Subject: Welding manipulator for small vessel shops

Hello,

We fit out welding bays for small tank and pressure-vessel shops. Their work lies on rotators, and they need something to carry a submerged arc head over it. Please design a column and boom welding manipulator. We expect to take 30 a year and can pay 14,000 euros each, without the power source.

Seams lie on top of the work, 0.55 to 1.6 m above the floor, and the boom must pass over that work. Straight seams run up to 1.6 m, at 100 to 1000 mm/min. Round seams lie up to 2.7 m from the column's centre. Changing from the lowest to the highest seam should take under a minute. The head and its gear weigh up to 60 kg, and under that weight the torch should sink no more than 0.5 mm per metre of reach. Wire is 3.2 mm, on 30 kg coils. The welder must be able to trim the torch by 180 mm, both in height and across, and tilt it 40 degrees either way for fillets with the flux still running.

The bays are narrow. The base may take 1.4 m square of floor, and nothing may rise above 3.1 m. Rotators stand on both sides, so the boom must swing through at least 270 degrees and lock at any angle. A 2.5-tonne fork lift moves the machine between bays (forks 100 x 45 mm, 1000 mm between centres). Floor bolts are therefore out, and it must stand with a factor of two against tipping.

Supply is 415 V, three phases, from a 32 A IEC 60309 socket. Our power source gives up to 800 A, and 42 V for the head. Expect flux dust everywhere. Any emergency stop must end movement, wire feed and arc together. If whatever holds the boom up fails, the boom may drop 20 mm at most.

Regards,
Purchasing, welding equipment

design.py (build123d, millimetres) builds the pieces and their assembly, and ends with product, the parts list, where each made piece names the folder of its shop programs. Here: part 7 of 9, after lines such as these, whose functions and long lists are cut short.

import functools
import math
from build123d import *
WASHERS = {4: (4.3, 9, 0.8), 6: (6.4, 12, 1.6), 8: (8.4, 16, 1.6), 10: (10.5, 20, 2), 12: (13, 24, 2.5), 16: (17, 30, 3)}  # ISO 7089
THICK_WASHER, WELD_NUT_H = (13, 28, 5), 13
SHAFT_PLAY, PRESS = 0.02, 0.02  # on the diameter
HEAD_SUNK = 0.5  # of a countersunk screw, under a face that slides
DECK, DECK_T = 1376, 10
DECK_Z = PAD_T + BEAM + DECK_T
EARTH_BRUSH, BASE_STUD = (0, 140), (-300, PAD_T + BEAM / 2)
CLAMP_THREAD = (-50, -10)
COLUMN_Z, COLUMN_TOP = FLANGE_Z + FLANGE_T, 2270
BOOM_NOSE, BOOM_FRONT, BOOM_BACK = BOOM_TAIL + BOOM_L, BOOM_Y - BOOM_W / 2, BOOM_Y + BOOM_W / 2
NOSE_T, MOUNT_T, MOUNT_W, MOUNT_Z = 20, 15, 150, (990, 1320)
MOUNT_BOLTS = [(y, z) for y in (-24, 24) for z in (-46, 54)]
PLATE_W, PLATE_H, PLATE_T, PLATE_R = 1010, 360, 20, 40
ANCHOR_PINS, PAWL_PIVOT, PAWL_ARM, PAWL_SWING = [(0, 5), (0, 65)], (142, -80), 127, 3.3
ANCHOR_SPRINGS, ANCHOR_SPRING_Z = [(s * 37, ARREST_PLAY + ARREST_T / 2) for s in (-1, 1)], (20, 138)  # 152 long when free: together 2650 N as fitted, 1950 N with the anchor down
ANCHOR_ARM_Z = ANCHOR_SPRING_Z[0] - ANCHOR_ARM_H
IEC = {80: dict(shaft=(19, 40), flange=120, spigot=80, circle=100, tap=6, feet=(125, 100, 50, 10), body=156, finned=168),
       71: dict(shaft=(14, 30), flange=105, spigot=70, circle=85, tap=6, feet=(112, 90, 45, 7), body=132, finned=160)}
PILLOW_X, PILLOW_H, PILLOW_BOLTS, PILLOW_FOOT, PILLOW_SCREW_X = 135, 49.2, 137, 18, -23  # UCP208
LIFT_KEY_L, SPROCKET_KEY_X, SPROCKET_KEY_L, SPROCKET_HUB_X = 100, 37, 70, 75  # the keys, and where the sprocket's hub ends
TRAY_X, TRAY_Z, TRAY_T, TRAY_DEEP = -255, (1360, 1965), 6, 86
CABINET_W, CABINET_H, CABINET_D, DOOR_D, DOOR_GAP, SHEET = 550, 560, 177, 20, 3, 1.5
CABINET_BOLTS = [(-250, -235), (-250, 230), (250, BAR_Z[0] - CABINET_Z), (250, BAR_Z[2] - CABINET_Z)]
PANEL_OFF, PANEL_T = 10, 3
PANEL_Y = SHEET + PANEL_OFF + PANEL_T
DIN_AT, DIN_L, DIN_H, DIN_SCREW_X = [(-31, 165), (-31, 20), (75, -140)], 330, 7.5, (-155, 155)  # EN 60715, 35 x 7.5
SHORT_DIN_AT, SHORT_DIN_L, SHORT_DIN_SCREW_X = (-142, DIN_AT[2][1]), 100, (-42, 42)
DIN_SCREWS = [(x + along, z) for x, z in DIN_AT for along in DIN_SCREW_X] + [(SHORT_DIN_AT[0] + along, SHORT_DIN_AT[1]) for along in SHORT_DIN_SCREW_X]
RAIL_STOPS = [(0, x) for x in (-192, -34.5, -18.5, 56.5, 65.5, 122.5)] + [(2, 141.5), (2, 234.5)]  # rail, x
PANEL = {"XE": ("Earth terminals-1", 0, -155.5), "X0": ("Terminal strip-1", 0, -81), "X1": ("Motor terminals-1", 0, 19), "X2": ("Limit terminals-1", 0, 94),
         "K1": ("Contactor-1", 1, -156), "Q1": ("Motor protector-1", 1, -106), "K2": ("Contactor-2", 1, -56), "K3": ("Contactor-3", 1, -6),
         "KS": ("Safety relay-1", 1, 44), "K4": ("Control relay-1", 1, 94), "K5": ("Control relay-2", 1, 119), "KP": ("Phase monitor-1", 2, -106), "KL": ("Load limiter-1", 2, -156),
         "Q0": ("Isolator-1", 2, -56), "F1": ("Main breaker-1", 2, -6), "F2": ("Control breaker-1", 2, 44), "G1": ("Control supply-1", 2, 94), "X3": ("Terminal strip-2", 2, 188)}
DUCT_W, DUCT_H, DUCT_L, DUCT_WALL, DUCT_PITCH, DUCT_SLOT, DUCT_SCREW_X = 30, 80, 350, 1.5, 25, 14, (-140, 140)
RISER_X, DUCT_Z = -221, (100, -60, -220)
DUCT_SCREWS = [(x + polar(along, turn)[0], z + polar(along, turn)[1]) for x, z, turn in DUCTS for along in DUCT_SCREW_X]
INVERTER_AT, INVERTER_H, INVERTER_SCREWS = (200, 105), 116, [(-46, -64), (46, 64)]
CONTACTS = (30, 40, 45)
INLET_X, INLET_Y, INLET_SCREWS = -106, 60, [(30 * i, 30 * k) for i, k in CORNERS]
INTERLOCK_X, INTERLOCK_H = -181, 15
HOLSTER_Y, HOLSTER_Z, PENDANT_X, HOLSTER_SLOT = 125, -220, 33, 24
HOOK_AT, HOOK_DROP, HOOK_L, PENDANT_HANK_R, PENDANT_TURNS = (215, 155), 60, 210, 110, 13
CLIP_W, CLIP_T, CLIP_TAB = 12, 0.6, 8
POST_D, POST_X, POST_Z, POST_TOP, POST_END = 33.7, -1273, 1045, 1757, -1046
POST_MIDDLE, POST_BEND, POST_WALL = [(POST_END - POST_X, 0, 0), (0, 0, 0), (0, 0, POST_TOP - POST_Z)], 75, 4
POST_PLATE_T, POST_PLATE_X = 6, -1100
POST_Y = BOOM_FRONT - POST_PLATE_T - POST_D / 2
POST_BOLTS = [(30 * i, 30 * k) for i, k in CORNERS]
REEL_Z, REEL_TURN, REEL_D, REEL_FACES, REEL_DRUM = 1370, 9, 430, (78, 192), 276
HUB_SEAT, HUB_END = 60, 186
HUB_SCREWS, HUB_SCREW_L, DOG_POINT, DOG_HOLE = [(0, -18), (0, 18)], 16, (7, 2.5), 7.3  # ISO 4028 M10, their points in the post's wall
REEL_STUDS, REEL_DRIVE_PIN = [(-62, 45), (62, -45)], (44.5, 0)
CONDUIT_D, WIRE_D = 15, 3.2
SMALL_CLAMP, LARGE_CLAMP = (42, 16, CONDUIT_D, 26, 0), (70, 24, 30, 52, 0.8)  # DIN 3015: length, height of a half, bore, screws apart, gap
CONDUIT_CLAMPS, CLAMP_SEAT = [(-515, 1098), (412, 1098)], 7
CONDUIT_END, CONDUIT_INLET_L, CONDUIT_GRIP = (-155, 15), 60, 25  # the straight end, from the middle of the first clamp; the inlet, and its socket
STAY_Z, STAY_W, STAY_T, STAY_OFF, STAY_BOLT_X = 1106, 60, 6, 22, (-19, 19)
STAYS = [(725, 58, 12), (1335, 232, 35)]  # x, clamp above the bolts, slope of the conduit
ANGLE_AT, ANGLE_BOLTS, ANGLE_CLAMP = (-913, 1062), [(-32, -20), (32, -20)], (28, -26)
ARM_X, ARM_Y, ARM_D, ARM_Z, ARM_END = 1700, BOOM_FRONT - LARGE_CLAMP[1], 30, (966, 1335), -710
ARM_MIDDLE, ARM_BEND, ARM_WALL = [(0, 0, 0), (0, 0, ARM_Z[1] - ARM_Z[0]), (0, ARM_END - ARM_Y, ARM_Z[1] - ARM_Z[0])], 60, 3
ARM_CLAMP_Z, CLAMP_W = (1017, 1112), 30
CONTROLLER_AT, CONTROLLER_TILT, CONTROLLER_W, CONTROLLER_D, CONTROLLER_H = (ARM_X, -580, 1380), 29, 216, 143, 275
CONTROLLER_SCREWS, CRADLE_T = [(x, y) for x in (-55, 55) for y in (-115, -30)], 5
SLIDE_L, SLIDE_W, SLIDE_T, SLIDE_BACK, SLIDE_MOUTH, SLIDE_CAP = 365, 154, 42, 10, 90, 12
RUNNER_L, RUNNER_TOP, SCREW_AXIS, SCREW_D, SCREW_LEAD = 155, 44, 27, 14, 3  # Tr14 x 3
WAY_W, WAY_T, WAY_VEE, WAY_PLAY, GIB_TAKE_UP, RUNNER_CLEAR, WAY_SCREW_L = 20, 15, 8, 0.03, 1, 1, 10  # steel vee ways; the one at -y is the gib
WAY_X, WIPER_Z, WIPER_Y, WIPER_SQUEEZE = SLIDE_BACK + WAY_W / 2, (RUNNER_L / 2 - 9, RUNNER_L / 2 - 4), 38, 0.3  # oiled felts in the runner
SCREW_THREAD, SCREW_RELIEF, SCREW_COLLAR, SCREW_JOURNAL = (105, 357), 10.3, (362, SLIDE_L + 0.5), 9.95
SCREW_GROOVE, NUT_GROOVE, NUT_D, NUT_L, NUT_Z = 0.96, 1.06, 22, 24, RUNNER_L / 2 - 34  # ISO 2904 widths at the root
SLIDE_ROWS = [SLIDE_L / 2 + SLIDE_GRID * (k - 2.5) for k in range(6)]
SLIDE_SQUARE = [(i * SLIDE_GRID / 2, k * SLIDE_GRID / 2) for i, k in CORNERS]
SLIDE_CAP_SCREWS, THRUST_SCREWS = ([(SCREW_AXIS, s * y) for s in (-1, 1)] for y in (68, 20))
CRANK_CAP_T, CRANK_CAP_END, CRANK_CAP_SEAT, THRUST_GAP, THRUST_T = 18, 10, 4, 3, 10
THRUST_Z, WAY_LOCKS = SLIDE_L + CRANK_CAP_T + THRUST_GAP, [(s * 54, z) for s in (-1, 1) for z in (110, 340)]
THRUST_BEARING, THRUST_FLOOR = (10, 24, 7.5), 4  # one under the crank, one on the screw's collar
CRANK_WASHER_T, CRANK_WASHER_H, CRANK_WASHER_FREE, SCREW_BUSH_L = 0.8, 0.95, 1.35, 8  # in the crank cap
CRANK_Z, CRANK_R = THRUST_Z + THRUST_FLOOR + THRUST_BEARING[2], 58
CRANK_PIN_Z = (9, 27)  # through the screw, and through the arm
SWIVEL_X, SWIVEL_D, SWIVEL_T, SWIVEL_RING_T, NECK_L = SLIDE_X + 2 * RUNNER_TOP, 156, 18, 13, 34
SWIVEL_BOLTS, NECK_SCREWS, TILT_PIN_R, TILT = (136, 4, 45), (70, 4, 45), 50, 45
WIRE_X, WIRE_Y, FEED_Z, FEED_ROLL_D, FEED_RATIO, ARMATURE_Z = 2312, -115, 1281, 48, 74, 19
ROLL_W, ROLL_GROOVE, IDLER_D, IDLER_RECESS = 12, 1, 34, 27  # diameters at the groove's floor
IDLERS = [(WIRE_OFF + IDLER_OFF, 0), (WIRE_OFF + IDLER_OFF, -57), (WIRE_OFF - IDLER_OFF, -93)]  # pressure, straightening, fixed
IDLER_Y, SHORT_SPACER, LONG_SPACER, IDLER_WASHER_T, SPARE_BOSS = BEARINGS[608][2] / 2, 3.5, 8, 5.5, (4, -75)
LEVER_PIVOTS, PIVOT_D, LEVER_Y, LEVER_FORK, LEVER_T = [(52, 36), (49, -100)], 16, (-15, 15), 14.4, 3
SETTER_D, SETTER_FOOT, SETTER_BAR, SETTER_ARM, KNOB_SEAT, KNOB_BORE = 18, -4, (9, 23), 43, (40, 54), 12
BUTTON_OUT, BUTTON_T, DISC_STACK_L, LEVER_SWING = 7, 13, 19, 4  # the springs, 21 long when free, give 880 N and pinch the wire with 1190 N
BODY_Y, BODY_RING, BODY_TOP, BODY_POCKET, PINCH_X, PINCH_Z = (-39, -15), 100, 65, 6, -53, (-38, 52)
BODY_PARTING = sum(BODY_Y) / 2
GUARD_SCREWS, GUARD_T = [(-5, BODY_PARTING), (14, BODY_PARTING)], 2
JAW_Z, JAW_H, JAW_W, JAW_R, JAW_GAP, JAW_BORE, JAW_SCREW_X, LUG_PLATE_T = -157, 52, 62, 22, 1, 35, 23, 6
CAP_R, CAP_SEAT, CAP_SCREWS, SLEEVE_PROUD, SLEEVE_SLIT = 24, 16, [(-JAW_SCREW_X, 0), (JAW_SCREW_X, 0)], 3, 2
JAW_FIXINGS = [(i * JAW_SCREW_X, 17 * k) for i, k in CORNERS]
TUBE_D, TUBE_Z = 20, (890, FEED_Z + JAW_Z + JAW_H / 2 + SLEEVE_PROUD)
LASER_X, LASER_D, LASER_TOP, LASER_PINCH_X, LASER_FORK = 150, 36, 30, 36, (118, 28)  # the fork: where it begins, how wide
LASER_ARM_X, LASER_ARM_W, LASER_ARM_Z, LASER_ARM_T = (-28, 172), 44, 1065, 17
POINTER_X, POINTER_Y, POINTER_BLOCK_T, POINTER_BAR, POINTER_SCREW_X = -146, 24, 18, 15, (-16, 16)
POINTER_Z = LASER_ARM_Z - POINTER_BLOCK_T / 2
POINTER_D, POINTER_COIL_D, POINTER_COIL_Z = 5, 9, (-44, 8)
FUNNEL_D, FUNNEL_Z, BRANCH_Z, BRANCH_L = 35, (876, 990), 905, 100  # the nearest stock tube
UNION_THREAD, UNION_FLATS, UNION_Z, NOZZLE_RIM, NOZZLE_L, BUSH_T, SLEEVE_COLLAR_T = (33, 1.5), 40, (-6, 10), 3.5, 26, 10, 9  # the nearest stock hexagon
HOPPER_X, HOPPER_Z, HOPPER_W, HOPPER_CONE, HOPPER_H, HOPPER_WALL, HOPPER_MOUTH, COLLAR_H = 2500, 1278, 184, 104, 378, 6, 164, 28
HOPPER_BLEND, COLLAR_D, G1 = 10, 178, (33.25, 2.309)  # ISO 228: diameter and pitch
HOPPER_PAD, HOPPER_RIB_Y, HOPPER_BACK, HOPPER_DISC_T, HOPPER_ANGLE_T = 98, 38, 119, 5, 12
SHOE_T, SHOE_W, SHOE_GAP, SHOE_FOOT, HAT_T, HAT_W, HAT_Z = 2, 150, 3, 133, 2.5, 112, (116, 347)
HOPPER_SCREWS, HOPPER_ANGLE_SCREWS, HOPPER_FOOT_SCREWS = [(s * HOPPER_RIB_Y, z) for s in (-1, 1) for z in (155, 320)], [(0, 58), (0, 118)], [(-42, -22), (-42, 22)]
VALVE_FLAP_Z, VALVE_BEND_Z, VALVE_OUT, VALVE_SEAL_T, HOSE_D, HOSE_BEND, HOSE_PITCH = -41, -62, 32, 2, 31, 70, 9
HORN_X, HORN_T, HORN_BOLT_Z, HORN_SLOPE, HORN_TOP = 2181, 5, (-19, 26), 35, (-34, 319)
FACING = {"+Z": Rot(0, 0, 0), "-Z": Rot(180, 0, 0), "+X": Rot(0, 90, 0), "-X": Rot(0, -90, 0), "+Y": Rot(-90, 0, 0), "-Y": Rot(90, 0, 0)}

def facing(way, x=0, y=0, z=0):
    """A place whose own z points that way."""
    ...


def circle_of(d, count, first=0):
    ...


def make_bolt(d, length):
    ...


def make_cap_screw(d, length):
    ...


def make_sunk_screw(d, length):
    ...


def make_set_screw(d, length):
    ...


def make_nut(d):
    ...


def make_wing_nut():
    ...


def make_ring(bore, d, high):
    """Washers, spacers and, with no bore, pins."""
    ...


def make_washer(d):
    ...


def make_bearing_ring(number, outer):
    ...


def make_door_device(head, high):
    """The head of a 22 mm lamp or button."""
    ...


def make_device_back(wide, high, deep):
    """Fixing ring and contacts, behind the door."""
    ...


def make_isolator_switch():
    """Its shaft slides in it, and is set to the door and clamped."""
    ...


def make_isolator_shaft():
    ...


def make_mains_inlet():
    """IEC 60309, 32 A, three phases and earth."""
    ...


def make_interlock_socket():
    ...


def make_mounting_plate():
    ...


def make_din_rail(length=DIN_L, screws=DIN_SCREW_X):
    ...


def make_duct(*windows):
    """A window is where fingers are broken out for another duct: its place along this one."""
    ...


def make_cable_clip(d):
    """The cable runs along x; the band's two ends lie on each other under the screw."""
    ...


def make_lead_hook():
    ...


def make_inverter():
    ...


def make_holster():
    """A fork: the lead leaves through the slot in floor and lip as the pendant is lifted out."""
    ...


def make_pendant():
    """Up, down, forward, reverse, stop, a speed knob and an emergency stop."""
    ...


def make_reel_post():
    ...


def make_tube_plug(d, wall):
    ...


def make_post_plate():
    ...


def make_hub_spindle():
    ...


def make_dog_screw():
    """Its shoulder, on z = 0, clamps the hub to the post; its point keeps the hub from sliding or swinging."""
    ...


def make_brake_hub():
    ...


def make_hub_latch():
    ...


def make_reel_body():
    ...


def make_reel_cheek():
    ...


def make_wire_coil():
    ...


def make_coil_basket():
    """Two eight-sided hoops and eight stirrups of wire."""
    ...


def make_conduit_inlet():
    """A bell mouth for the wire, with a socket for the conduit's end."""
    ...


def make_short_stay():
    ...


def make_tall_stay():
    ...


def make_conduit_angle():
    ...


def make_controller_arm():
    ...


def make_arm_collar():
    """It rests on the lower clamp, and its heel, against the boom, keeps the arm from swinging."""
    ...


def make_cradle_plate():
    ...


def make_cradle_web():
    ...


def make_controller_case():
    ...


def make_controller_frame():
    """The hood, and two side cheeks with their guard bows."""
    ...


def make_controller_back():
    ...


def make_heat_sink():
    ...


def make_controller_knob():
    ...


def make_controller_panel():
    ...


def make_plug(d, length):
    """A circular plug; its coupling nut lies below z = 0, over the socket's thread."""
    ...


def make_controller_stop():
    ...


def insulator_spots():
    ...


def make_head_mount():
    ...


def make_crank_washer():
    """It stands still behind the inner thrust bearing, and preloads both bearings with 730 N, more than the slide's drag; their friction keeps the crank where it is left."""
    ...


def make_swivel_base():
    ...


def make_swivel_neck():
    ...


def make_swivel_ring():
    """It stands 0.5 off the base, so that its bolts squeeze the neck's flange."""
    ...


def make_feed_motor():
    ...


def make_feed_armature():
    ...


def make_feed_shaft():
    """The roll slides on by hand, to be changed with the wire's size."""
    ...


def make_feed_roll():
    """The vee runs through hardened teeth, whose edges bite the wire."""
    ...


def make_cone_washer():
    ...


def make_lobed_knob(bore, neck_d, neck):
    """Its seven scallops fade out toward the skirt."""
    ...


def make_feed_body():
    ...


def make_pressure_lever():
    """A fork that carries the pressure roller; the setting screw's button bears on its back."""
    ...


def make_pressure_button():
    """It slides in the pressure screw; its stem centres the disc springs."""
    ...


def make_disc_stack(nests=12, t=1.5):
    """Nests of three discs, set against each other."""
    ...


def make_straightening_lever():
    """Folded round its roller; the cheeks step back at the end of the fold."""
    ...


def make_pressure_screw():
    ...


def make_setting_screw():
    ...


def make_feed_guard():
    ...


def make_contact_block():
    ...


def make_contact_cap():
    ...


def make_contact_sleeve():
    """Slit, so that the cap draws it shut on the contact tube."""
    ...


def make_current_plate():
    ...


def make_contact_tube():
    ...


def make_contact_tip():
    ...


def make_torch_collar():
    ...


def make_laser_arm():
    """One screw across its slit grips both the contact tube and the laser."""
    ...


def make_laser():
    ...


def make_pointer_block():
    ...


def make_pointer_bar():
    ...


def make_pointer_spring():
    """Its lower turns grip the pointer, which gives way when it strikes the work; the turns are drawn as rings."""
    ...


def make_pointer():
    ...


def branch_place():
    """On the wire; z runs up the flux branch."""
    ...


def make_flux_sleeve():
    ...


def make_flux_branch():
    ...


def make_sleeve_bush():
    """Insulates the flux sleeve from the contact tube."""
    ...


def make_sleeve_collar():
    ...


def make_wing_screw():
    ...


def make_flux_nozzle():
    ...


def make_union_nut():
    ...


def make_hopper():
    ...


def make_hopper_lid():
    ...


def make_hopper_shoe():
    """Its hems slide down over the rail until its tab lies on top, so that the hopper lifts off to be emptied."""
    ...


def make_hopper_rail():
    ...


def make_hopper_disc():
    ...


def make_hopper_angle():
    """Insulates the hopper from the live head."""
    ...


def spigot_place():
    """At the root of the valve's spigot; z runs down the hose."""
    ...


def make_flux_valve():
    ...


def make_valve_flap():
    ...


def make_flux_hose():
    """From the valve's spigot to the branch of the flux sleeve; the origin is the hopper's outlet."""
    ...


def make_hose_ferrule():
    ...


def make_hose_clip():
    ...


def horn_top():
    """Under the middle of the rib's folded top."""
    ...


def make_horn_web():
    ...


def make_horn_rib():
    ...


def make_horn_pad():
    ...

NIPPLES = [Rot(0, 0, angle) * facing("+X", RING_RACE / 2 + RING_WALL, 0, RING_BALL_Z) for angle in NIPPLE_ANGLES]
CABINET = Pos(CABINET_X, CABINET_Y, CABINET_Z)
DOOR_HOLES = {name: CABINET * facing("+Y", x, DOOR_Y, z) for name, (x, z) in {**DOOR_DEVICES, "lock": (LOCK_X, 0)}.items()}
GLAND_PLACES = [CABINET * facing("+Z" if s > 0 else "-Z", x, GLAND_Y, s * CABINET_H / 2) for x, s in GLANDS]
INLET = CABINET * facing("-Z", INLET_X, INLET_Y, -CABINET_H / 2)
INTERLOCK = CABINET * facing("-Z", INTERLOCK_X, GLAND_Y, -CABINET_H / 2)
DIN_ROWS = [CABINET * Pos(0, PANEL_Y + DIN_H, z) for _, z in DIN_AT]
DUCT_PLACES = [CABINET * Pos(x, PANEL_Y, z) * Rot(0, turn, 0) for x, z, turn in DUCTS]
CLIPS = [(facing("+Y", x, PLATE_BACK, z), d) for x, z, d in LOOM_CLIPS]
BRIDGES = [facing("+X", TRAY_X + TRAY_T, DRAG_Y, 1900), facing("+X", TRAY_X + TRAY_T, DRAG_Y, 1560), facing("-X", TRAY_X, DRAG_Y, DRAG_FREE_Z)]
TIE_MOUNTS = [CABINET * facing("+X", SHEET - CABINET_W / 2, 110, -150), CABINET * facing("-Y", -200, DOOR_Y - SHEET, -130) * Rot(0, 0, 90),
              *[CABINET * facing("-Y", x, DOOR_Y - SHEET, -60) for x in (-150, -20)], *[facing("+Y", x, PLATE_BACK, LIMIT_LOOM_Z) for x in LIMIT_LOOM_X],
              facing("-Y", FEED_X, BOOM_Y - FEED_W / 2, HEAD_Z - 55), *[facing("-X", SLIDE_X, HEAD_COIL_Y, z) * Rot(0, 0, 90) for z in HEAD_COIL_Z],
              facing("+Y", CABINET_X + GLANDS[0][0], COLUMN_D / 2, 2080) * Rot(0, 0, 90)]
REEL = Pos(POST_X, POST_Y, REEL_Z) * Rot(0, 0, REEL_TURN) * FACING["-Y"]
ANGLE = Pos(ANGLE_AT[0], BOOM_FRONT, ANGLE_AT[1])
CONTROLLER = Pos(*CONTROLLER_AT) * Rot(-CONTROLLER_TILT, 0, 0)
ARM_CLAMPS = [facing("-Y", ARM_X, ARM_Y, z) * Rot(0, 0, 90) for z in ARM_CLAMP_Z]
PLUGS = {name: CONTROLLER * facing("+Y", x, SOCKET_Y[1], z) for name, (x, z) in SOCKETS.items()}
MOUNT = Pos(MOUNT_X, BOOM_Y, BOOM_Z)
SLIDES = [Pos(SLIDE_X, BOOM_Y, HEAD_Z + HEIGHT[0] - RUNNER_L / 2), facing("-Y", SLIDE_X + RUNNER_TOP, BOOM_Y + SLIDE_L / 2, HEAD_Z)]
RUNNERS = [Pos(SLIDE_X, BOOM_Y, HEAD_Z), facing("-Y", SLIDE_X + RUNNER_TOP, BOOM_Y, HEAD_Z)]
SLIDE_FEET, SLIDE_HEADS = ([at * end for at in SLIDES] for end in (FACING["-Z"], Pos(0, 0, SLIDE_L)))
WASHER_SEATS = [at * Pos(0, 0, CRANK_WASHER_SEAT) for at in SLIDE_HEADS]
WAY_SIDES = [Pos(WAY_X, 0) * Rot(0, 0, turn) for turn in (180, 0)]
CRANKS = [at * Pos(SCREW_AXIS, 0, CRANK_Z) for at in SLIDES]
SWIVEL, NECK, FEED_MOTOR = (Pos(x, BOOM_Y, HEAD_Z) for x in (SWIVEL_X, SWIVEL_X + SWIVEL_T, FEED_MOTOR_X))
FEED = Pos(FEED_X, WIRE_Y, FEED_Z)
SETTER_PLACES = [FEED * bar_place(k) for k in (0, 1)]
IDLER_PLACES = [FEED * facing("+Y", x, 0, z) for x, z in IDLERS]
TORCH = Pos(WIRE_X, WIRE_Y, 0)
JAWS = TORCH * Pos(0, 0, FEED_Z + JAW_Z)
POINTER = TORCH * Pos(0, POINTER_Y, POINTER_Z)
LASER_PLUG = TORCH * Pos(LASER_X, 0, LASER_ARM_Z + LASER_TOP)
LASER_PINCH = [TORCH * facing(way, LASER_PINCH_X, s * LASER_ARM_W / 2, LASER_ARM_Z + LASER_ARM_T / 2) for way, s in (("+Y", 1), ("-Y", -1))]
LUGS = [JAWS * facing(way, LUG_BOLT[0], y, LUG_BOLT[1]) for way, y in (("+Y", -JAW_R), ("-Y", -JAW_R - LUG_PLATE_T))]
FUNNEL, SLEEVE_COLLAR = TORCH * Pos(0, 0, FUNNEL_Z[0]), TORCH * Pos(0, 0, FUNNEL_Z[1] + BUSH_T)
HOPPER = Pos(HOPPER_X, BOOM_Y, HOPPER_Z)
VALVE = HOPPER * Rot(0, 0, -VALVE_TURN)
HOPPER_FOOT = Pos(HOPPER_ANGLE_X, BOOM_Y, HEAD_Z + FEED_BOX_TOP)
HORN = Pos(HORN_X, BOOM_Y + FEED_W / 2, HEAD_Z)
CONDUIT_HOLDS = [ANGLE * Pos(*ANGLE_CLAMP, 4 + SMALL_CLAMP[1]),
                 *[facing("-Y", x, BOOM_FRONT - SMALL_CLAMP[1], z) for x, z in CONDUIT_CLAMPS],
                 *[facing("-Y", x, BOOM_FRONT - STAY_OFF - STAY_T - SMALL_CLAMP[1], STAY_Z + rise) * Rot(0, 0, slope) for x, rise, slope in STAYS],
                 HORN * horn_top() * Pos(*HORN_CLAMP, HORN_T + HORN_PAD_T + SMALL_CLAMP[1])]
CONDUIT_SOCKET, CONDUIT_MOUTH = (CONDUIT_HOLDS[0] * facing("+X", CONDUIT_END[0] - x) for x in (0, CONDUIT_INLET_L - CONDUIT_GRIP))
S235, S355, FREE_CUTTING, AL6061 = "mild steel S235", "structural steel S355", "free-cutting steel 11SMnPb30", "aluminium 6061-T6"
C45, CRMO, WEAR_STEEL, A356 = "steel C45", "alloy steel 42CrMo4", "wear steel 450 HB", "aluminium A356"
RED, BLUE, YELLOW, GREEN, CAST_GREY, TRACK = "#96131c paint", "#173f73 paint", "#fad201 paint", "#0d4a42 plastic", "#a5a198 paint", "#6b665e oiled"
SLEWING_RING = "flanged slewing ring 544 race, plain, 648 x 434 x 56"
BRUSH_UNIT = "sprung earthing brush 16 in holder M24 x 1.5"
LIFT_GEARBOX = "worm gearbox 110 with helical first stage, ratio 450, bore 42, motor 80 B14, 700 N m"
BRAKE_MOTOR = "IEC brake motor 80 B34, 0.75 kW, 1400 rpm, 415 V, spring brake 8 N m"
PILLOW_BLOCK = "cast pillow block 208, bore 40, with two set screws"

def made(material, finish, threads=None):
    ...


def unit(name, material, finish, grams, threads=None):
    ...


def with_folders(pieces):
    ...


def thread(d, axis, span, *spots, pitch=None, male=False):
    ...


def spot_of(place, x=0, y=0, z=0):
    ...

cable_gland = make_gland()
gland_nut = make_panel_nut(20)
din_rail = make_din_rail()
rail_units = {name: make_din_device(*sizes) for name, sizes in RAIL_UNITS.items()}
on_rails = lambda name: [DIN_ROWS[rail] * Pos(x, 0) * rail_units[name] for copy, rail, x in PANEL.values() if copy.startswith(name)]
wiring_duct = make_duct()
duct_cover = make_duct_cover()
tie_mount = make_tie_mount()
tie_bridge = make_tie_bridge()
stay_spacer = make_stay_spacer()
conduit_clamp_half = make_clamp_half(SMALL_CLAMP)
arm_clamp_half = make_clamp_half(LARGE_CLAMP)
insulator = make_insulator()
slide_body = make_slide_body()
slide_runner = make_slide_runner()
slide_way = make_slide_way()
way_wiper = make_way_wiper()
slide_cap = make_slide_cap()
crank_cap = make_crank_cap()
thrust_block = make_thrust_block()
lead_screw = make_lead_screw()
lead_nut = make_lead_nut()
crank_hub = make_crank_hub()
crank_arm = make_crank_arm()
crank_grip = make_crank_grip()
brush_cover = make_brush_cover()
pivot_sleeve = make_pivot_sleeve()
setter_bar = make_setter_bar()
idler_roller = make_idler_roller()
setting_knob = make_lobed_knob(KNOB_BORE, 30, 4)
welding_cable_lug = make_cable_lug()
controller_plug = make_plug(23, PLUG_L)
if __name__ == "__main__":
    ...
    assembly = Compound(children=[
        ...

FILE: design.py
        DOOR_HOLES["lamp"] * make_device_back(*CONTACTS),  # Lamp holder-1
        DOOR_HOLES["reset"] * make_door_device(24, 14),  # Reset button-1
        DOOR_HOLES["reset"] * make_device_back(*CONTACTS),  # Reset contacts-1
        DOOR_HOLES["stop"] * make_door_device(40, 34),  # Emergency stop-1
        DOOR_HOLES["stop"] * make_device_back(*CONTACTS),  # Emergency stop contacts-1
        *[at * cable_gland for at in GLAND_PLACES],  # Cable gland
        *[at * gland_nut for at in GLAND_PLACES],  # Gland nut
        INLET * make_mains_inlet(),  # Mains inlet-1
        *[INLET * facing("-Z", x, y, -SHEET) * make_bolt(5, 10) for x, y in INLET_SCREWS],  # Inlet screw
        INTERLOCK * make_interlock_socket(),  # Interlock socket-1
        INTERLOCK * gland_nut,  # Interlock socket nut-1
        INTERLOCK * Pos(0, 0, INTERLOCK_H) * controller_plug,  # Interlock plug-1
        CABINET * Pos(0, PANEL_Y) * make_mounting_plate(),  # Mounting plate-1
        *[CABINET * facing("+Y", x, SHEET, z) * make_ring(8.4, 16, PANEL_OFF) for x, z in CABINET_BOLTS],  # Mounting spacer
        *[CABINET * facing("+Y", x, PANEL_Y, z) * make_bolt(8, 35) for x, z in CABINET_BOLTS],  # Cabinet bolt
        *[CABINET * facing("-Y", x, -TRAY_T, z) * make_nut(8) for x, z in CABINET_BOLTS],  # Hexagon nut
        *[CABINET * Pos(x, PANEL_Y, z) * din_rail for x, z in DIN_AT],  # DIN rail
        CABINET * Pos(SHORT_DIN_AT[0], PANEL_Y, SHORT_DIN_AT[1]) * make_din_rail(SHORT_DIN_L, SHORT_DIN_SCREW_X),  # Short DIN rail-1
        *[CABINET * facing("+Y", x, PANEL_Y + 1, z) * make_cap_screw(4, 6) for x, z in DIN_SCREWS],  # Panel screw
        *[DIN_ROWS[rail] * Pos(x, 0) * rail_units["Rail stop"] for rail, x in RAIL_STOPS],  # Rail stop
        DIN_ROWS[2] * Pos(PANEL["Q0"][2], 0) * make_isolator_switch(),  # Isolator-1
        *on_rails("Main breaker"),  # Main breaker
        *on_rails("Control breaker"),  # Control breaker
        *on_rails("Motor protector"),  # Motor protector
        *on_rails("Control supply"),  # Control supply
        *on_rails("Contactor"),  # Contactor
        *on_rails("Safety relay"),  # Safety relay
        *on_rails("Phase monitor"),  # Phase monitor
        *on_rails("Load limiter"),  # Load limiter
        *on_rails("Control relay"),  # Control relay
        *on_rails("Earth terminals"),  # Earth terminals
        *on_rails("Terminal strip"),  # Terminal strip
        *on_rails("Motor terminals"),  # Motor terminals
        *on_rails("Limit terminals"),  # Limit terminals
        DIN_ROWS[2] * Pos(PANEL["Q0"][2], 0) * make_isolator_shaft(),  # Isolator shaft-1
        *[at * wiring_duct for at in DUCT_PLACES[:3]],  # Wiring duct
        DUCT_PLACES[3] * make_duct(*[z - DUCT_Z[1] for z in DUCT_Z]),  # Upright duct-1
        *[at * duct_cover for at in DUCT_PLACES],  # Duct cover
        *[CABINET * facing("+Y", x, PANEL_Y + DUCT_WALL, z) * make_cap_screw(4, 6) for x, z in DUCT_SCREWS],  # Panel screw
        *[at * tie_mount for at in TIE_MOUNTS],  # Tie mount
        *[at * make_cable_clip(d) for at, d in CLIPS[:-1]],  # Loom clip
        *[at * make_cable_clip(d) for at, d in CLIPS[-1:]],  # Lead clip
        *[at * Pos(0, -d / 2 - CLIP_TAB, 2 * CLIP_T) * make_cap_screw(4, 10) for at, d in CLIPS],  # Clip screw
        *[at * tie_bridge for at in BRIDGES],  # Tie bridge
        CABINET * Pos(*HOOK_AT, -CABINET_H / 2) * make_lead_hook(),  # Lead hook-1
        CABINET * Pos(INVERTER_AT[0], PANEL_Y, INVERTER_AT[1]) * make_inverter(),  # Boom inverter-1
        *[CABINET * facing("+Y", INVERTER_AT[0] + x, PANEL_Y + 5, INVERTER_AT[1] + z) * make_cap_screw(4, 10) for x, z in INVERTER_SCREWS],  # Inverter screw
        CABINET * Pos(CABINET_W / 2, HOLSTER_Y, HOLSTER_Z) * make_holster(),  # Pendant holster-1
        CABINET * Pos(CABINET_W / 2 + PENDANT_X, HOLSTER_Y, HOLSTER_Z) * make_pendant(),  # Pendant-1
        Pos(POST_X, POST_Y, POST_Z) * make_reel_post(),  # Reel post-1
        *[facing(way, *Vector(POST_X, POST_Y, POST_Z) + POST_MIDDLE[k]) * make_tube_plug(POST_D, POST_WALL) for k, way in ((0, "+X"), (2, "+Z"))],  # Reel post cap
        Pos(POST_PLATE_X, BOOM_FRONT, POST_Z) * make_post_plate(),  # Reel post plate-1
        *[facing("-Y", POST_PLATE_X + x, BOOM_FRONT - POST_PLATE_T, POST_Z + z) * make_washer(10) for x, z in POST_BOLTS],  # Reel post washer
        *[facing("-Y", POST_PLATE_X + x, BOOM_FRONT - POST_PLATE_T - WASHERS[10][2], POST_Z + z) * make_bolt(10, 16) for x, z in POST_BOLTS],  # Reel post bolt
        REEL * make_hub_spindle(),  # Hub spindle-1
        *[REEL * facing("-Z", x, y, -POST_D / 2) * make_dog_screw() for x, y in HUB_SCREWS],  # Hub set screw
        REEL * make_brake_hub(),  # Brake hub-1
        REEL * Pos(0, 0, HUB_END) * Rot(0, 0, -38) * make_hub_latch(),  # Hub latch-1
        REEL * make_reel_body(),  # Reel body-1
        REEL * make_reel_cheek(),  # Reel cheek-1
        *[REEL * Pos(x, y, REEL_FACES[1] + 5) * Rot(0, 0, 30) * make_wing_nut() for x, y in REEL_STUDS],  # Reel wing nut
        REEL * make_wire_coil(),  # Wire coil-1
        REEL * make_coil_basket(),  # Coil basket-1
        ANGLE * make_conduit_angle(),  # Conduit angle-1
        *[ANGLE * facing("-Y", x, -4, z) * make_bolt(8, 12) for x, z in ANGLE_BOLTS],  # Conduit angle bolt
        *[Pos(x, BOOM_FRONT, STAY_Z) * stay_spacer for x, _, _ in STAYS],  # Stay spacer
        Pos(STAYS[0][0], BOOM_FRONT - STAY_OFF, STAY_Z) * make_short_stay(),  # Short conduit stay-1
        Pos(STAYS[1][0], BOOM_FRONT - STAY_OFF, STAY_Z) * make_tall_stay(),  # Tall conduit stay-1
        *[facing("-Y", x + along, BOOM_FRONT - STAY_OFF - STAY_T, STAY_Z) * make_bolt(8, 35) for x, _, _ in STAYS for along in STAY_BOLT_X],  # Stay bolt
        *[at * FACING[way] * conduit_clamp_half for at in CONDUIT_HOLDS for way in ("-Z", "+Z")],  # Conduit clamp half
        *[at * Pos(0, s * SMALL_CLAMP[3] / 2, SMALL_CLAMP[1] - CLAMP_SEAT) * make_cap_screw(6, 35) for at in CONDUIT_HOLDS for s in (-1, 1)],  # Conduit clamp screw
        CONDUIT_MOUTH * make_conduit_inlet(),  # Conduit inlet-1
        CONDUIT_SOCKET * make_ring(5, CONDUIT_D, CONDUIT_END[1] - CONDUIT_END[0]),  # Conduit end-1
        *[at * FACING[way] * arm_clamp_half for at in ARM_CLAMPS for way in ("-Z", "+Z")],  # Arm clamp half
        *[at * Pos(0, s * LARGE_CLAMP[3] / 2, LARGE_CLAMP[1] - CLAMP_SEAT) * make_cap_screw(6, 50) for at in ARM_CLAMPS for s in (-1, 1)],  # Arm clamp screw
        Pos(ARM_X, ARM_Y, ARM_Z[0]) * make_controller_arm(),  # Controller arm-1
        *[facing(way, *Vector(ARM_X, ARM_Y, ARM_Z[0]) + ARM_MIDDLE[k]) * make_tube_plug(ARM_D, ARM_WALL) for k, way in ((0, "-Z"), (2, "-Y"))],  # Arm cap
        Pos(ARM_X, ARM_Y, ARM_CLAMP_Z[0] + CLAMP_W / 2) * make_arm_collar(),  # Arm collar-1
        Pos(ARM_X, CONTROLLER_AT[1], ARM_Z[1] + ARM_D / 2) * make_cradle_web(),  # Cradle web-1
        CONTROLLER * make_cradle_plate(),  # Cradle plate-1
        CONTROLLER * make_controller_case(),  # Controller case-1
        CONTROLLER * make_controller_frame(),  # Controller frame-1
        CONTROLLER * make_controller_back(),  # Controller back-1
        CONTROLLER * make_heat_sink(),  # Controller heat sink-1
        CONTROLLER * make_controller_panel(),  # Controller panel-1
        *[CONTROLLER * facing("-Y", x, -CONTROLLER_D - 14, 40) * make_controller_knob() for x in (-60, 0, 60)],  # Controller knob
        *[at * controller_plug for at in PLUGS.values()],  # Controller plug
        CONTROLLER * facing("-Y", -65, -CONTROLLER_D - 14, 110) * make_controller_stop(),  # Controller stop button-1
        *[CONTROLLER * facing("-Z", x, y, -CRADLE_T) * make_bolt(6, 12) for x, y in CONTROLLER_SCREWS],  # Controller screw
        MOUNT * make_head_mount(),  # Head mount-1
        *[MOUNT * facing("+X", 0, y, z) * make_washer(12) for y, z in MOUNT_BOLTS],  # Head mount washer
        *[MOUNT * facing("+X", 2.5, y, z) * make_bolt(12, 35) for y, z in MOUNT_BOLTS],  # Head mount bolt
        *[MOUNT * facing("+X", 0, y, z) * insulator for y, z in insulator_spots()],  # Insulator
        *[MOUNT * facing("-X", -MOUNT_T, y, z) * make_bolt(10, 30) for y, z in insulator_spots()],  # Insulator bolt
        *[at * slide_body for at in SLIDES],  # Slide body
        *[at * slide_runner for at in RUNNERS],  # Slide runner
        *[at * side * Pos(0, SLIDE_MOUTH / 2, SLIDE_L / 2) * slide_way for at in SLIDES for side in WAY_SIDES],  # Slide way
        *[at * facing("-Y", WAY_X, -SLIDE_MOUTH / 2 - WAY_T - WAY_SCREW_L, z) * make_set_screw(6, WAY_SCREW_L) for at in SLIDES for z in SLIDE_ROWS],  # Gib screw
        *[at * facing("+X", SLIDE_BACK + WAY_W + WAY_SCREW_L, y, z) * make_set_screw(6, WAY_SCREW_L) for at in SLIDES for y, z in WAY_LOCKS],  # Gib screw
        *[at * side * Pos(-WAY_X, 0, s * sum(WIPER_Z) / 2) * way_wiper for at in RUNNERS for side in WAY_SIDES for s in (-1, 1)],  # Way wiper
        *[at * Pos(SCREW_AXIS, 0, NUT_Z) * lead_nut for at in RUNNERS],  # Lead nut
        *[at * facing("+X", 0, y, z) * make_sunk_screw(10, 25) for at in (SLIDES[0] * Pos(SLIDE_BACK - HEAD_SUNK, 0, sum(SLIDE_ROWS[:2]) / 2), RUNNERS[1] * Pos(SLIDE_BACK - HEAD_SUNK, 0)) for y, z in SLIDE_SQUARE],  # Slide fixing screw
        *[at * slide_cap for at in SLIDE_FEET],  # Slide cap
        *[at * crank_cap for at in SLIDE_HEADS],  # Crank cap
        *[at * Pos(SCREW_AXIS, 0) * make_ring(10, 12 + 2 * PRESS, SCREW_BUSH_L) for at in [foot * Pos(0, 0, SLIDE_CAP - SCREW_BUSH_L) for foot in SLIDE_FEET] + WASHER_SEATS],  # Screw bush
        *[at * Pos(x, y, SLIDE_CAP) * make_cap_screw(6, 25) for at in SLIDE_FEET for x, y in SLIDE_CAP_SCREWS],  # Slide cap screw
        *[at * Pos(x, y, CRANK_CAP_SEAT) * make_cap_screw(6, 16) for at in SLIDE_HEADS for x, y in SLIDE_CAP_SCREWS],  # Crank cap screw
        *[at * Pos(x, y, CRANK_CAP_T) * make_ring(5.3, 10, THRUST_GAP) for at in SLIDE_HEADS for x, y in THRUST_SCREWS],  # Thrust spacer
        *[at * Pos(0, 0, THRUST_Z) * thrust_block for at in SLIDES],  # Thrust block
        *[at * Pos(x, y, THRUST_Z + THRUST_T - 5) * make_cap_screw(5, 20) for at in SLIDES for x, y in THRUST_SCREWS],  # Thrust block screw
        *[at * Pos(SCREW_AXIS, 0) * lead_screw for at in SLIDES],  # Lead screw
        *[at * facing("-Z", SCREW_AXIS, 0, 0) * make_crank_washer() for at in WASHER_SEATS],  # Crank spring washer
        *[at * Pos(0, 0, -THRUST_BEARING[2]) * make_ring(*THRUST_BEARING) for at in CRANKS],  # Thrust bearing

        *[at * Pos(SCREW_AXIS, 0, SCREW_COLLAR[1]) * make_ring(*THRUST_BEARING) for at in SLIDES],  # Thrust bearing
        *[at * crank_hub for at in CRANKS],  # Crank hub
        *[at * facing("+Y", 0, -9, z) * make_ring(0, 3, 18) for z in CRANK_PIN_Z for at in CRANKS],  # Crank pin
        *[at * Pos(0, 0, CRANK_PIN_Z[1]) * crank_arm for at in CRANKS],  # Crank arm
        *[at * Pos(-CRANK_R, 0, 47) * crank_grip for at in CRANKS],  # Crank grip
        SWIVEL * make_swivel_base(),  # Swivel base-1
        *[NECK * facing("+X", -HEAD_SUNK, y, z) * make_sunk_screw(10, 35) for y, z in SLIDE_SQUARE],  # Swivel base screw
        NECK * facing("+X", -11, 0, TILT_PIN_R) * make_ring(0, 6, 16),  # Swivel stop pin-1
        NECK * make_swivel_ring(),  # Swivel ring-1
        *[NECK * facing("+X", SWIVEL_RING_T, y, z) * make_bolt(8, 25) for y, z in circle_of(*SWIVEL_BOLTS)],  # Swivel bolt
        NECK * make_swivel_neck(),  # Swivel neck-1
        *[NECK * facing("-X", NECK_L - 16, y, z) * make_cap_screw(8, 30) for y, z in circle_of(*NECK_SCREWS)],  # Swivel neck screw
        FEED_MOTOR * make_feed_motor(),  # Feed motor-1
        *[FEED_MOTOR * Rot(turn, 0, 0) * brush_cover for turn in (0, 180)],  # Brush cover
        FEED_MOTOR * Pos(0, 0, ARMATURE_Z) * make_feed_armature(),  # Feed motor armature-1
        FEED * make_feed_shaft(),  # Feed shaft-1
        FEED * make_feed_roll(),  # Feed roll-1
        FEED * facing("+Y", 0, ROLL_W / 2) * make_lobed_knob(10, 22, 14),  # Feed roll knob-1
        FEED * make_feed_body(),  # Feed body-1
        FEED * facing("-Z", PINCH_X, BODY_PARTING, PINCH_Z[0]) * make_bolt(8, 100),  # Feed body bolt-1
        FEED * Pos(PINCH_X, BODY_PARTING, PINCH_Z[1]) * make_nut(8),  # Feed body nut-1
        FEED * make_pressure_lever(),  # Pressure lever-1
        SETTER_PLACES[0] * FACING["+X"] * make_pressure_button(),  # Pressure button-1
        SETTER_PLACES[0] * facing("+X", BUTTON_T) * make_disc_stack(),  # Pressure spring-1
        FEED * make_straightening_lever(),  # Straightening lever-1
        *[FEED * facing("+Y", x, LEVER_Y[0], z) * pivot_sleeve for x, z in LEVER_PIVOTS],  # Pivot sleeve
        *[FEED * facing("+Y", x, LEVER_Y[1] + 0.2, z) * make_bolt(12, 50) for x, z in LEVER_PIVOTS],  # Pivot bolt
        *[FEED * Pos(x, 0, z) * idler_roller for x, z in IDLERS],  # Idler roller
        *[at * Pos(0, 0, -IDLER_Y) * make_bearing_ring(608, False) for at in IDLER_PLACES],  # Idler inner ring
        *[at * Pos(0, 0, -IDLER_Y) * make_bearing_ring(608, True) for at in IDLER_PLACES],  # Idler outer ring
        *[at * Pos(0, 0, LEVER_Y[0] + 0.5) * make_ring(0, 8, 30) for at in IDLER_PLACES[:2]],  # Idler pin
        *[IDLER_PLACES[k] * Pos(0, 0, y) * make_ring(8.2, 12, SHORT_SPACER) for k, y in ((0, -IDLER_Y - SHORT_SPACER), (0, IDLER_Y), (2, BODY_Y[1]))],  # Short idler spacer
        *[IDLER_PLACES[k] * Pos(0, 0, y) * make_ring(8.2, 12, LONG_SPACER) for k, y in ((1, -IDLER_Y - LONG_SPACER), (1, IDLER_Y), (2, -IDLER_Y - LONG_SPACER))],  # Long idler spacer
        IDLER_PLACES[2] * Pos(0, 0, IDLER_Y) * make_cone_washer(),  # Idler washer-1
        IDLER_PLACES[2] * Pos(0, 0, IDLER_Y + IDLER_WASHER_T) * make_sunk_screw(8, 40),  # Idler screw-1
        *[at * setter_bar for at in SETTER_PLACES],  # Setter bar
        *[at * facing("+X", SETTER_BAR[1], -SETTER_ARM) * make_bolt(10, 45) for at in SETTER_PLACES],  # Setter bar screw
        SETTER_PLACES[0] * FACING["+X"] * make_pressure_screw(),  # Pressure screw-1
        SETTER_PLACES[1] * FACING["+X"] * make_setting_screw(),  # Setting screw-1
        *[at * facing("+X", KNOB_SEAT[0]) * setting_knob for at in SETTER_PLACES],  # Setting knob
        FEED * make_feed_guard(),  # Feed guard-1
        *[FEED * Pos(x, y, BODY_TOP + GUARD_T) * make_cap_screw(6, 12) for x, y in GUARD_SCREWS],  # Feed guard screw
        JAWS * Pos(0, -JAW_R) * make_current_plate(),  # Current plate-1
        JAWS * make_contact_block(),  # Contact block-1
        *[JAWS * facing("-Y", x, BODY_Y[0], z) * make_cap_screw(6, 30) for x, z in JAW_FIXINGS],  # Contact block screw
        JAWS * make_contact_cap(),  # Contact cap-1
        *[JAWS * facing("+Y", x, CAP_SEAT, z) * make_washer(6) for x, z in CAP_SCREWS],  # Contact cap washer
        *[JAWS * facing("+Y", x, CAP_SEAT + WASHERS[6][2], z) * make_cap_screw(6, 35) for x, z in CAP_SCREWS],  # Contact cap screw
        JAWS * make_contact_sleeve(),  # Contact sleeve-1
        *[at * welding_cable_lug for at in LUGS],  # Welding cable lug
        *[at * facing("-X", -24, 0, 9.5) * make_ring(19, 22, 34) for at in LUGS],  # Lug sleeve
        LUGS[0] * Pos(0, 0, 4) * make_washer(12),  # Lug washer-1
        LUGS[0] * Pos(0, 0, 4 + WASHERS[12][2]) * make_bolt(12, 30),  # Lug bolt-1
        LUGS[1] * Pos(0, 0, 4) * make_nut(12),  # Lug nut-1
        TORCH * Pos(0, 0, TUBE_Z[0]) * make_contact_tube(),  # Contact tube-1
        TORCH * Pos(0, 0, TUBE_Z[0]) * make_contact_tip(),  # Contact tip-1
        TORCH * Pos(0, 0, LASER_ARM_Z + LASER_ARM_T) * make_torch_collar(),  # Torch collar-1
        TORCH * Pos(0, 0, LASER_ARM_Z) * make_laser_arm(),  # Laser arm-1
        LASER_PINCH[0] * Pos(0, 0, WASHERS[6][2]) * make_cap_screw(6, 55),  # Laser arm screw-1
        LASER_PINCH[1] * Pos(0, 0, WASHERS[6][2]) * make_nut(6),  # Laser arm nut-1
        *[at * make_washer(6) for at in LASER_PINCH],  # Laser arm washer
        TORCH * Pos(LASER_X, 0, LASER_ARM_Z) * make_laser(),  # Laser pointer-1
        LASER_PLUG * make_plug(12, 40),  # Laser plug-1
        TORCH * Pos(0, 0, POINTER_Z) * make_pointer_block(),  # Pointer block-1
        TORCH * facing("-Y", 0, -TUBE_D / 2 - 12, POINTER_Z) * make_set_screw(6, 12),  # Pointer block screw-1
        POINTER * make_pointer_bar(),  # Pointer bar-1
        *[POINTER * facing("+Y", x, POINTER_BAR / 2) * make_sunk_screw(4, 25) for x in POINTER_SCREW_X],  # Pointer bar screw
        POINTER * Pos(POINTER_X, 0) * make_pointer(),  # Seam pointer-1
        POINTER * Pos(POINTER_X, 0) * make_pointer_spring(),  # Pointer spring-1
        POINTER * facing("-X", POINTER_X - POINTER_COIL_D / 2 - 12) * make_cap_screw(5, 12),  # Pointer screw-1
        FUNNEL * make_flux_sleeve(),  # Flux sleeve-1
        FUNNEL * branch_place() * make_flux_branch(),  # Flux branch-1
        TORCH * Pos(0, 0, FUNNEL_Z[1]) * make_sleeve_bush(),  # Sleeve bush-1
        SLEEVE_COLLAR * make_sleeve_collar(),  # Sleeve collar-1
        SLEEVE_COLLAR * facing("+Y", 0, TUBE_D / 2 + 10, SLEEVE_COLLAR_T / 2) * Rot(0, 0, 20) * make_wing_screw(),  # Sleeve screw-1
        FUNNEL * make_flux_nozzle(),  # Flux nozzle-1
        FUNNEL * make_union_nut(),  # Union nut-1
        HOPPER * make_hopper(),  # Flux hopper-1
        HOPPER * Pos(0, 0, HOPPER_H + COLLAR_H) * make_hopper_lid(),  # Hopper lid-1
        HOPPER * Pos(-HOPPER_PAD, 0) * make_hopper_shoe(),  # Hopper shoe-1
        *[HOPPER * facing("-X", -HOPPER_PAD - SHOE_T, y, z) * make_cap_screw(6, 12) for y, z in HOPPER_SCREWS],  # Hopper screw
        HOPPER * Pos(-HOPPER_PAD, 0) * make_hopper_rail(),  # Hopper rail-1
        HOPPER_FOOT * make_hopper_disc(),  # Hopper disc-1
        HOPPER_FOOT * make_hopper_angle(),  # Hopper angle-1
        *[HOPPER_FOOT * facing("+X", HOPPER_DISC_T + HAT_T, y, z) * make_bolt(8, 20) for y, z in HOPPER_ANGLE_SCREWS],  # Hopper angle screw
        *[HOPPER_FOOT * Pos(x, y, HOPPER_ANGLE_T) * make_cap_screw(8, 25) for x, y in HOPPER_FOOT_SCREWS],  # Hopper foot screw
        VALVE * make_flux_valve(),  # Flux valve-1
        HOPPER * Pos(0, 0, -VALVE_SEAL_T) * make_ring(G1[0], 39, VALVE_SEAL_T),  # Flux valve seal-1
        VALVE * Pos(0, 0, VALVE_FLAP_Z) * make_valve_flap(),  # Flux valve flap-1
        HOPPER * make_flux_hose(),  # Flux hose-1
        VALVE * spigot_place() * make_hose_ferrule(),  # Hose ferrule-1
        FUNNEL * branch_place() * Pos(0, 0, BRANCH_L - 15) * make_hose_clip(),  # Hose clip-1
        HORN * make_horn_web(),  # Horn web-1
        HORN * make_horn_rib(),  # Horn rib-1
        HORN * horn_top() * Pos(0, 0, HORN_T) * make_horn_pad(),  # Horn pad-1
        *[HORN * facing("+Y", 0, HORN_T, z) * make_washer(8) for z in HORN_BOLT_Z],  # Horn washer
        *[HORN * facing("+Y", 0, HORN_T + WASHERS[8][2], z) * make_bolt(8, 20) for z in HORN_BOLT_Z],  # Horn bolt
    ])

    product = {
        "name": "Column and boom welding manipulator 1.8 x 1.8 m",
        "yearly": 30,
        "pieces": with_folders({
            "Main beam": made(S235, RED),
            "Rear main beam": made(S235, RED),
            "Cross beam": made(S235, RED),
            "Bearer beam": made(S235, RED),
            "Trimmer beam": made(S235, RED),
            "Foot pad": made(S235, RED),
            "Deck": made(S235, RED, thread(24, "Z", (-DECK_T, 0), EARTH_BRUSH, pitch=1.5)),
            "Fork tube": made(S235, RED),
            "Ring seat": made(S235, RED),
            "Levelling screw": {"bought": "ISO4017 M20x80", "finish": "blackened steel"},
            "Slewing outer ring": unit(SLEWING_RING, C45, RED, 19000, [{"male": False, "d": 8, "pitch": 1, "from": spot_of(at), "to": spot_of(at, z=-8)} for at in NIPPLES]),
            "Slewing inner ring": unit(SLEWING_RING, C45, RED, 16500),
            "Grease nipple": unit("grease nipple M8x1, DIN 71412 A, straight", "steel", "zinc steel", 4.4, thread(8, "Z", (-5.5, 0), pitch=1, male=True)),
            "Outer ring bolt": {"bought": "ISO4017 M16x60", "finish": RED},
            "Outer ring nut": unit("hexagon weld nut M16, DIN 929", S235, RED, 29, thread(16, "Z", (0, WELD_NUT_H))),
            "Earth brush holder": unit(BRUSH_UNIT, "brass", "brass", 170, thread(24, "Z", (0, DECK_T + 4), pitch=1.5, male=True)),
            "Earth brush": unit(BRUSH_UNIT, "copper graphite", "copper", 45),
            "Earth stud": unit("weld stud M8 x 25, ISO 13918 PT, steel 4.8, copper plated", S235, "copper", 8, thread(8, "Z", (1, 25), male=True)),
            "Earth nut": {"bought": "ISO4032 M8"},
            "Earth washer": {"bought": "ISO7089 M8"},
            "Earth lock washer": unit("serrated lock washer DIN 6798 A 8.4", "spring steel", "zinc steel", 1),
            "Slew dog seat": made(S235, RED),
            "Slew dog": made(S355, "zinc steel"),
            "Slew dog stop": made(S235, RED),
            "Slew striker": made(S355, RED),
            "Inner ring washer": unit("hardened heavy washer 13 x 28 x 5", C45, "zinc steel", 19),
            "Inner ring bolt": {"bought": "ISO4017 M12x30"},
            "Clamp post": made(S235, RED, thread(16, "Z", (COLUMN_Z - DECK_Z - 44, COLUMN_Z - DECK_Z - 4))),
            "Clamp heel": made(S235, RED),
            "Jaw pin": {"bought": "ISO2338 8x20"},
            "Clamp jaw": made(S235, RED),
            "Clamp screw": made(C45, RED, thread(16, "Z", CLAMP_THREAD, male=True)),
            "Tommy bar": made(FREE_CUTTING, "zinc steel"),
            "Tommy bar nut": {"bought": "DIN1587 M8"},
            "Column flange": made(S235, RED),
            "Column": made(S355, RED),
            "Column rail": made(S355, TRACK),
            "Column cap": made(S235, RED),
            "Front lifting lug": made(S355, RED),
            "Rear lifting lug": made(S355, RED),
            "Hatch cover": made(S235, RED),
            "Hatch screw": {"bought": "ISO4017 M5x12"},
            "Parking block": made(S235, RED),
            "Transit washer": {"bought": "ISO7089 M16"},
            "Transit bolt": {"bought": "ISO4017 M16x55"},
            "Safety rack": made(S355, RED),
            "Limit cam": made(S235, "zinc steel"),
            "Cam screw": {"bought": "ISO4762 M5x16"},
            "End stop": made(S235, RED),
            "End stop screw": {"bought": "ISO4762 M10x25"},
            "Head plate": made(S235, RED),
            "Head plate washer": {"bought": "ISO7089 M10"},
            "Head plate bolt": {"bought": "ISO4017 M10x50"},
            "Head plate nut": {"bought": "ISO4032 M10"},
            "Motor shelf": made(S235, RED),
            "Shelf gusset": made(S235, RED),
            "Bearing riser": made(S235, RED),
            "Lift gearbox": unit(LIFT_GEARBOX, "cast iron", BLUE, 28000),
            "Lift gearbox plug": unit(LIFT_GEARBOX, "steel", "zinc steel", 20),
            "Lift gearbox cover": unit(LIFT_GEARBOX, "steel", "zinc steel", 60),
            "Lift gearbox seal": unit(LIFT_GEARBOX, "rubber NBR", "black rubber", 15),
            "Lift worm wheel": unit(LIFT_GEARBOX, "cast iron and bronze", "blackened steel", 6000),
            "Lift worm": unit(LIFT_GEARBOX, "case-hardening steel", "steel", 2600),
            "Lift first stage": unit(LIFT_GEARBOX, "aluminium", "#77736a paint", 5200),
            "Lift input pinion": unit(LIFT_GEARBOX, "case-hardening steel", "steel", 200),
            "Lift gearbox bolt": {"bought": "ISO4017 M12x60"},
            "Lift gearbox screw": {"bought": "ISO10642 M12x45"},
            "Lift gearbox nut": {"bought": "ISO4032 M12"},
            "Gearbox nut plate": made(S355, "zinc steel"),
            "Lift motor": unit(BRAKE_MOTOR, "aluminium", "#25282c paint", 13000, thread(6, "Z", (0, 14), *circle_of(IEC[80]["circle"], 4, 45))),
            "Lift terminal lid": unit(BRAKE_MOTOR, "aluminium", "#25282c paint", 190),
            "Lift motor shaft": unit(BRAKE_MOTOR, "steel", "steel", 2700),
            "Motor bolt": {"bought": "ISO4017 M6x20"},
            "Shelf bolt": {"bought": "ISO4017 M8x25"},
            "Hexagon nut": {"bought": "ISO4032 M8"},
            "Sprocket shaft": made(C45, "steel"),
            "Lift key": unit("parallel key DIN 6885 A 12 x 8 x 100", C45, "steel", 73),
            "Sprocket key": unit("parallel key DIN 6885 A 12 x 8 x 70", C45, "steel", 51),
            "Sprocket": unit("sprocket 12B-1, 34 teeth, bore 40, keyway 12, 80 through the hub", C45, "blackened steel", 5400, thread(8, "Z", (23, 45), (SPROCKET_KEY_X, 0))),
            "Sprocket set screw": {"bought": "ISO4026 M8x16"},
            "Shaft washer": made(S235, "zinc steel"),
            "Shaft end screw": {"bought": "ISO10642 M12x30", "finish": "zinc steel"},
            "Pillow block": unit(PILLOW_BLOCK, "cast iron", BLUE, 1720),
            "Pillow block insert": unit(PILLOW_BLOCK, "bearing steel 100Cr6", "steel", 280, thread(8, "Z", (20, 26), (PILLOW_SCREW_X, 0)) + thread(8, "Y", (20, 26), (PILLOW_SCREW_X, 0))),
            "Insert set screw": {"bought": "ISO4026 M8x8"},
            "Sprocket hood": made(S235, RED),
            "Pillow block bolt": {"bought": "ISO4017 M12x40"},
            "Lift chain": unit("roller chain 12B-1, simplex, 111 pitches", "steel", "blackened steel", 2600),
            "Chain bolt": unit("chain end bolt 12B-1, hardened, M5 end", "alloy steel", "zinc steel", 12, thread(5, "Z", (-40, -32), male=True)),
            "Chain bolt nut": {"bought": "ISO7040 M5"},
            "Counterweight": made("cast iron", "dark grey paint"),
            "Weight hanger": made(S355, "zinc steel"),
            "Hanger bolt": {"bought": "ISO4017 M12x60"},
            "Guide pad": made("acetal (POM)", "white plastic"),
            "Carriage plate": made(S355, RED, thread(16, "Y", (-PLATE_T, 0), *ANCHOR_PINS, PAWL_PIVOT)),
            "Boom roller boss": made(S355, RED),
            "Tail cheek": made(S355, RED),
            "Pawl cheek": made(S355, RED),
            "Upper carriage rib": made(S355, RED),
            "Lower carriage rib": made(S355, RED),
            "Boom roller axle": made(CRMO, "steel"),
            "Column roller axle": made(CRMO, "steel"),
            "Vee roller": made(C45, "steel"),
            "Roller bearing inner ring": {"bought": "BEARING 6206"},
            "Roller bearing outer ring": {"bought": "BEARING 6206", "finish": "blackened steel"},
            "Bearing spacer": made(S235, "steel"),
            "Roller washer": made(S235, "zinc steel"),
            "Roller screw": {"bought": "ISO4762 M12x25", "finish": "zinc steel"},
            "Axle washer": made(S235, "zinc steel"),
            "Axle bolt": {"bought": "ISO4017 M12x25"},
            "Stop foot plate": made(S235, RED),
            "Stop foot lug": made(S235, RED),
            "Stop foot": made(S235, RED),
            "Foot lug screw": {"bought": "ISO4017 M8x30"},
            "Foot rest screw": {"bought": "ISO4762 M6x12", "finish": RED},
            "Stop foot bolt": {"bought": "ISO4017 M10x40"},
            "Chain anchor": made(S355, "blackened steel", thread(8, "Z", (ANCHOR_ARM_Z, ANCHOR_SPRING_Z[0]), *ANCHOR_SPRINGS)),
            "Pawl": made(WEAR_STEEL, "blackened steel"),
            "Pawl tooth": made(WEAR_STEEL, "blackened steel"),
            "Shoulder pin": made(CRMO, "blackened steel", thread(16, "Z", (-18, -3.15), male=True)),
            "Spring block": made(S235, RED),
            "Anchor spring seat": made(S235, RED),
            "Anchor spring": unit("die spring ISO 10243, extra heavy, 20 x 10, free length 152, 39 N/mm", "spring steel", "yellow paint", 150),
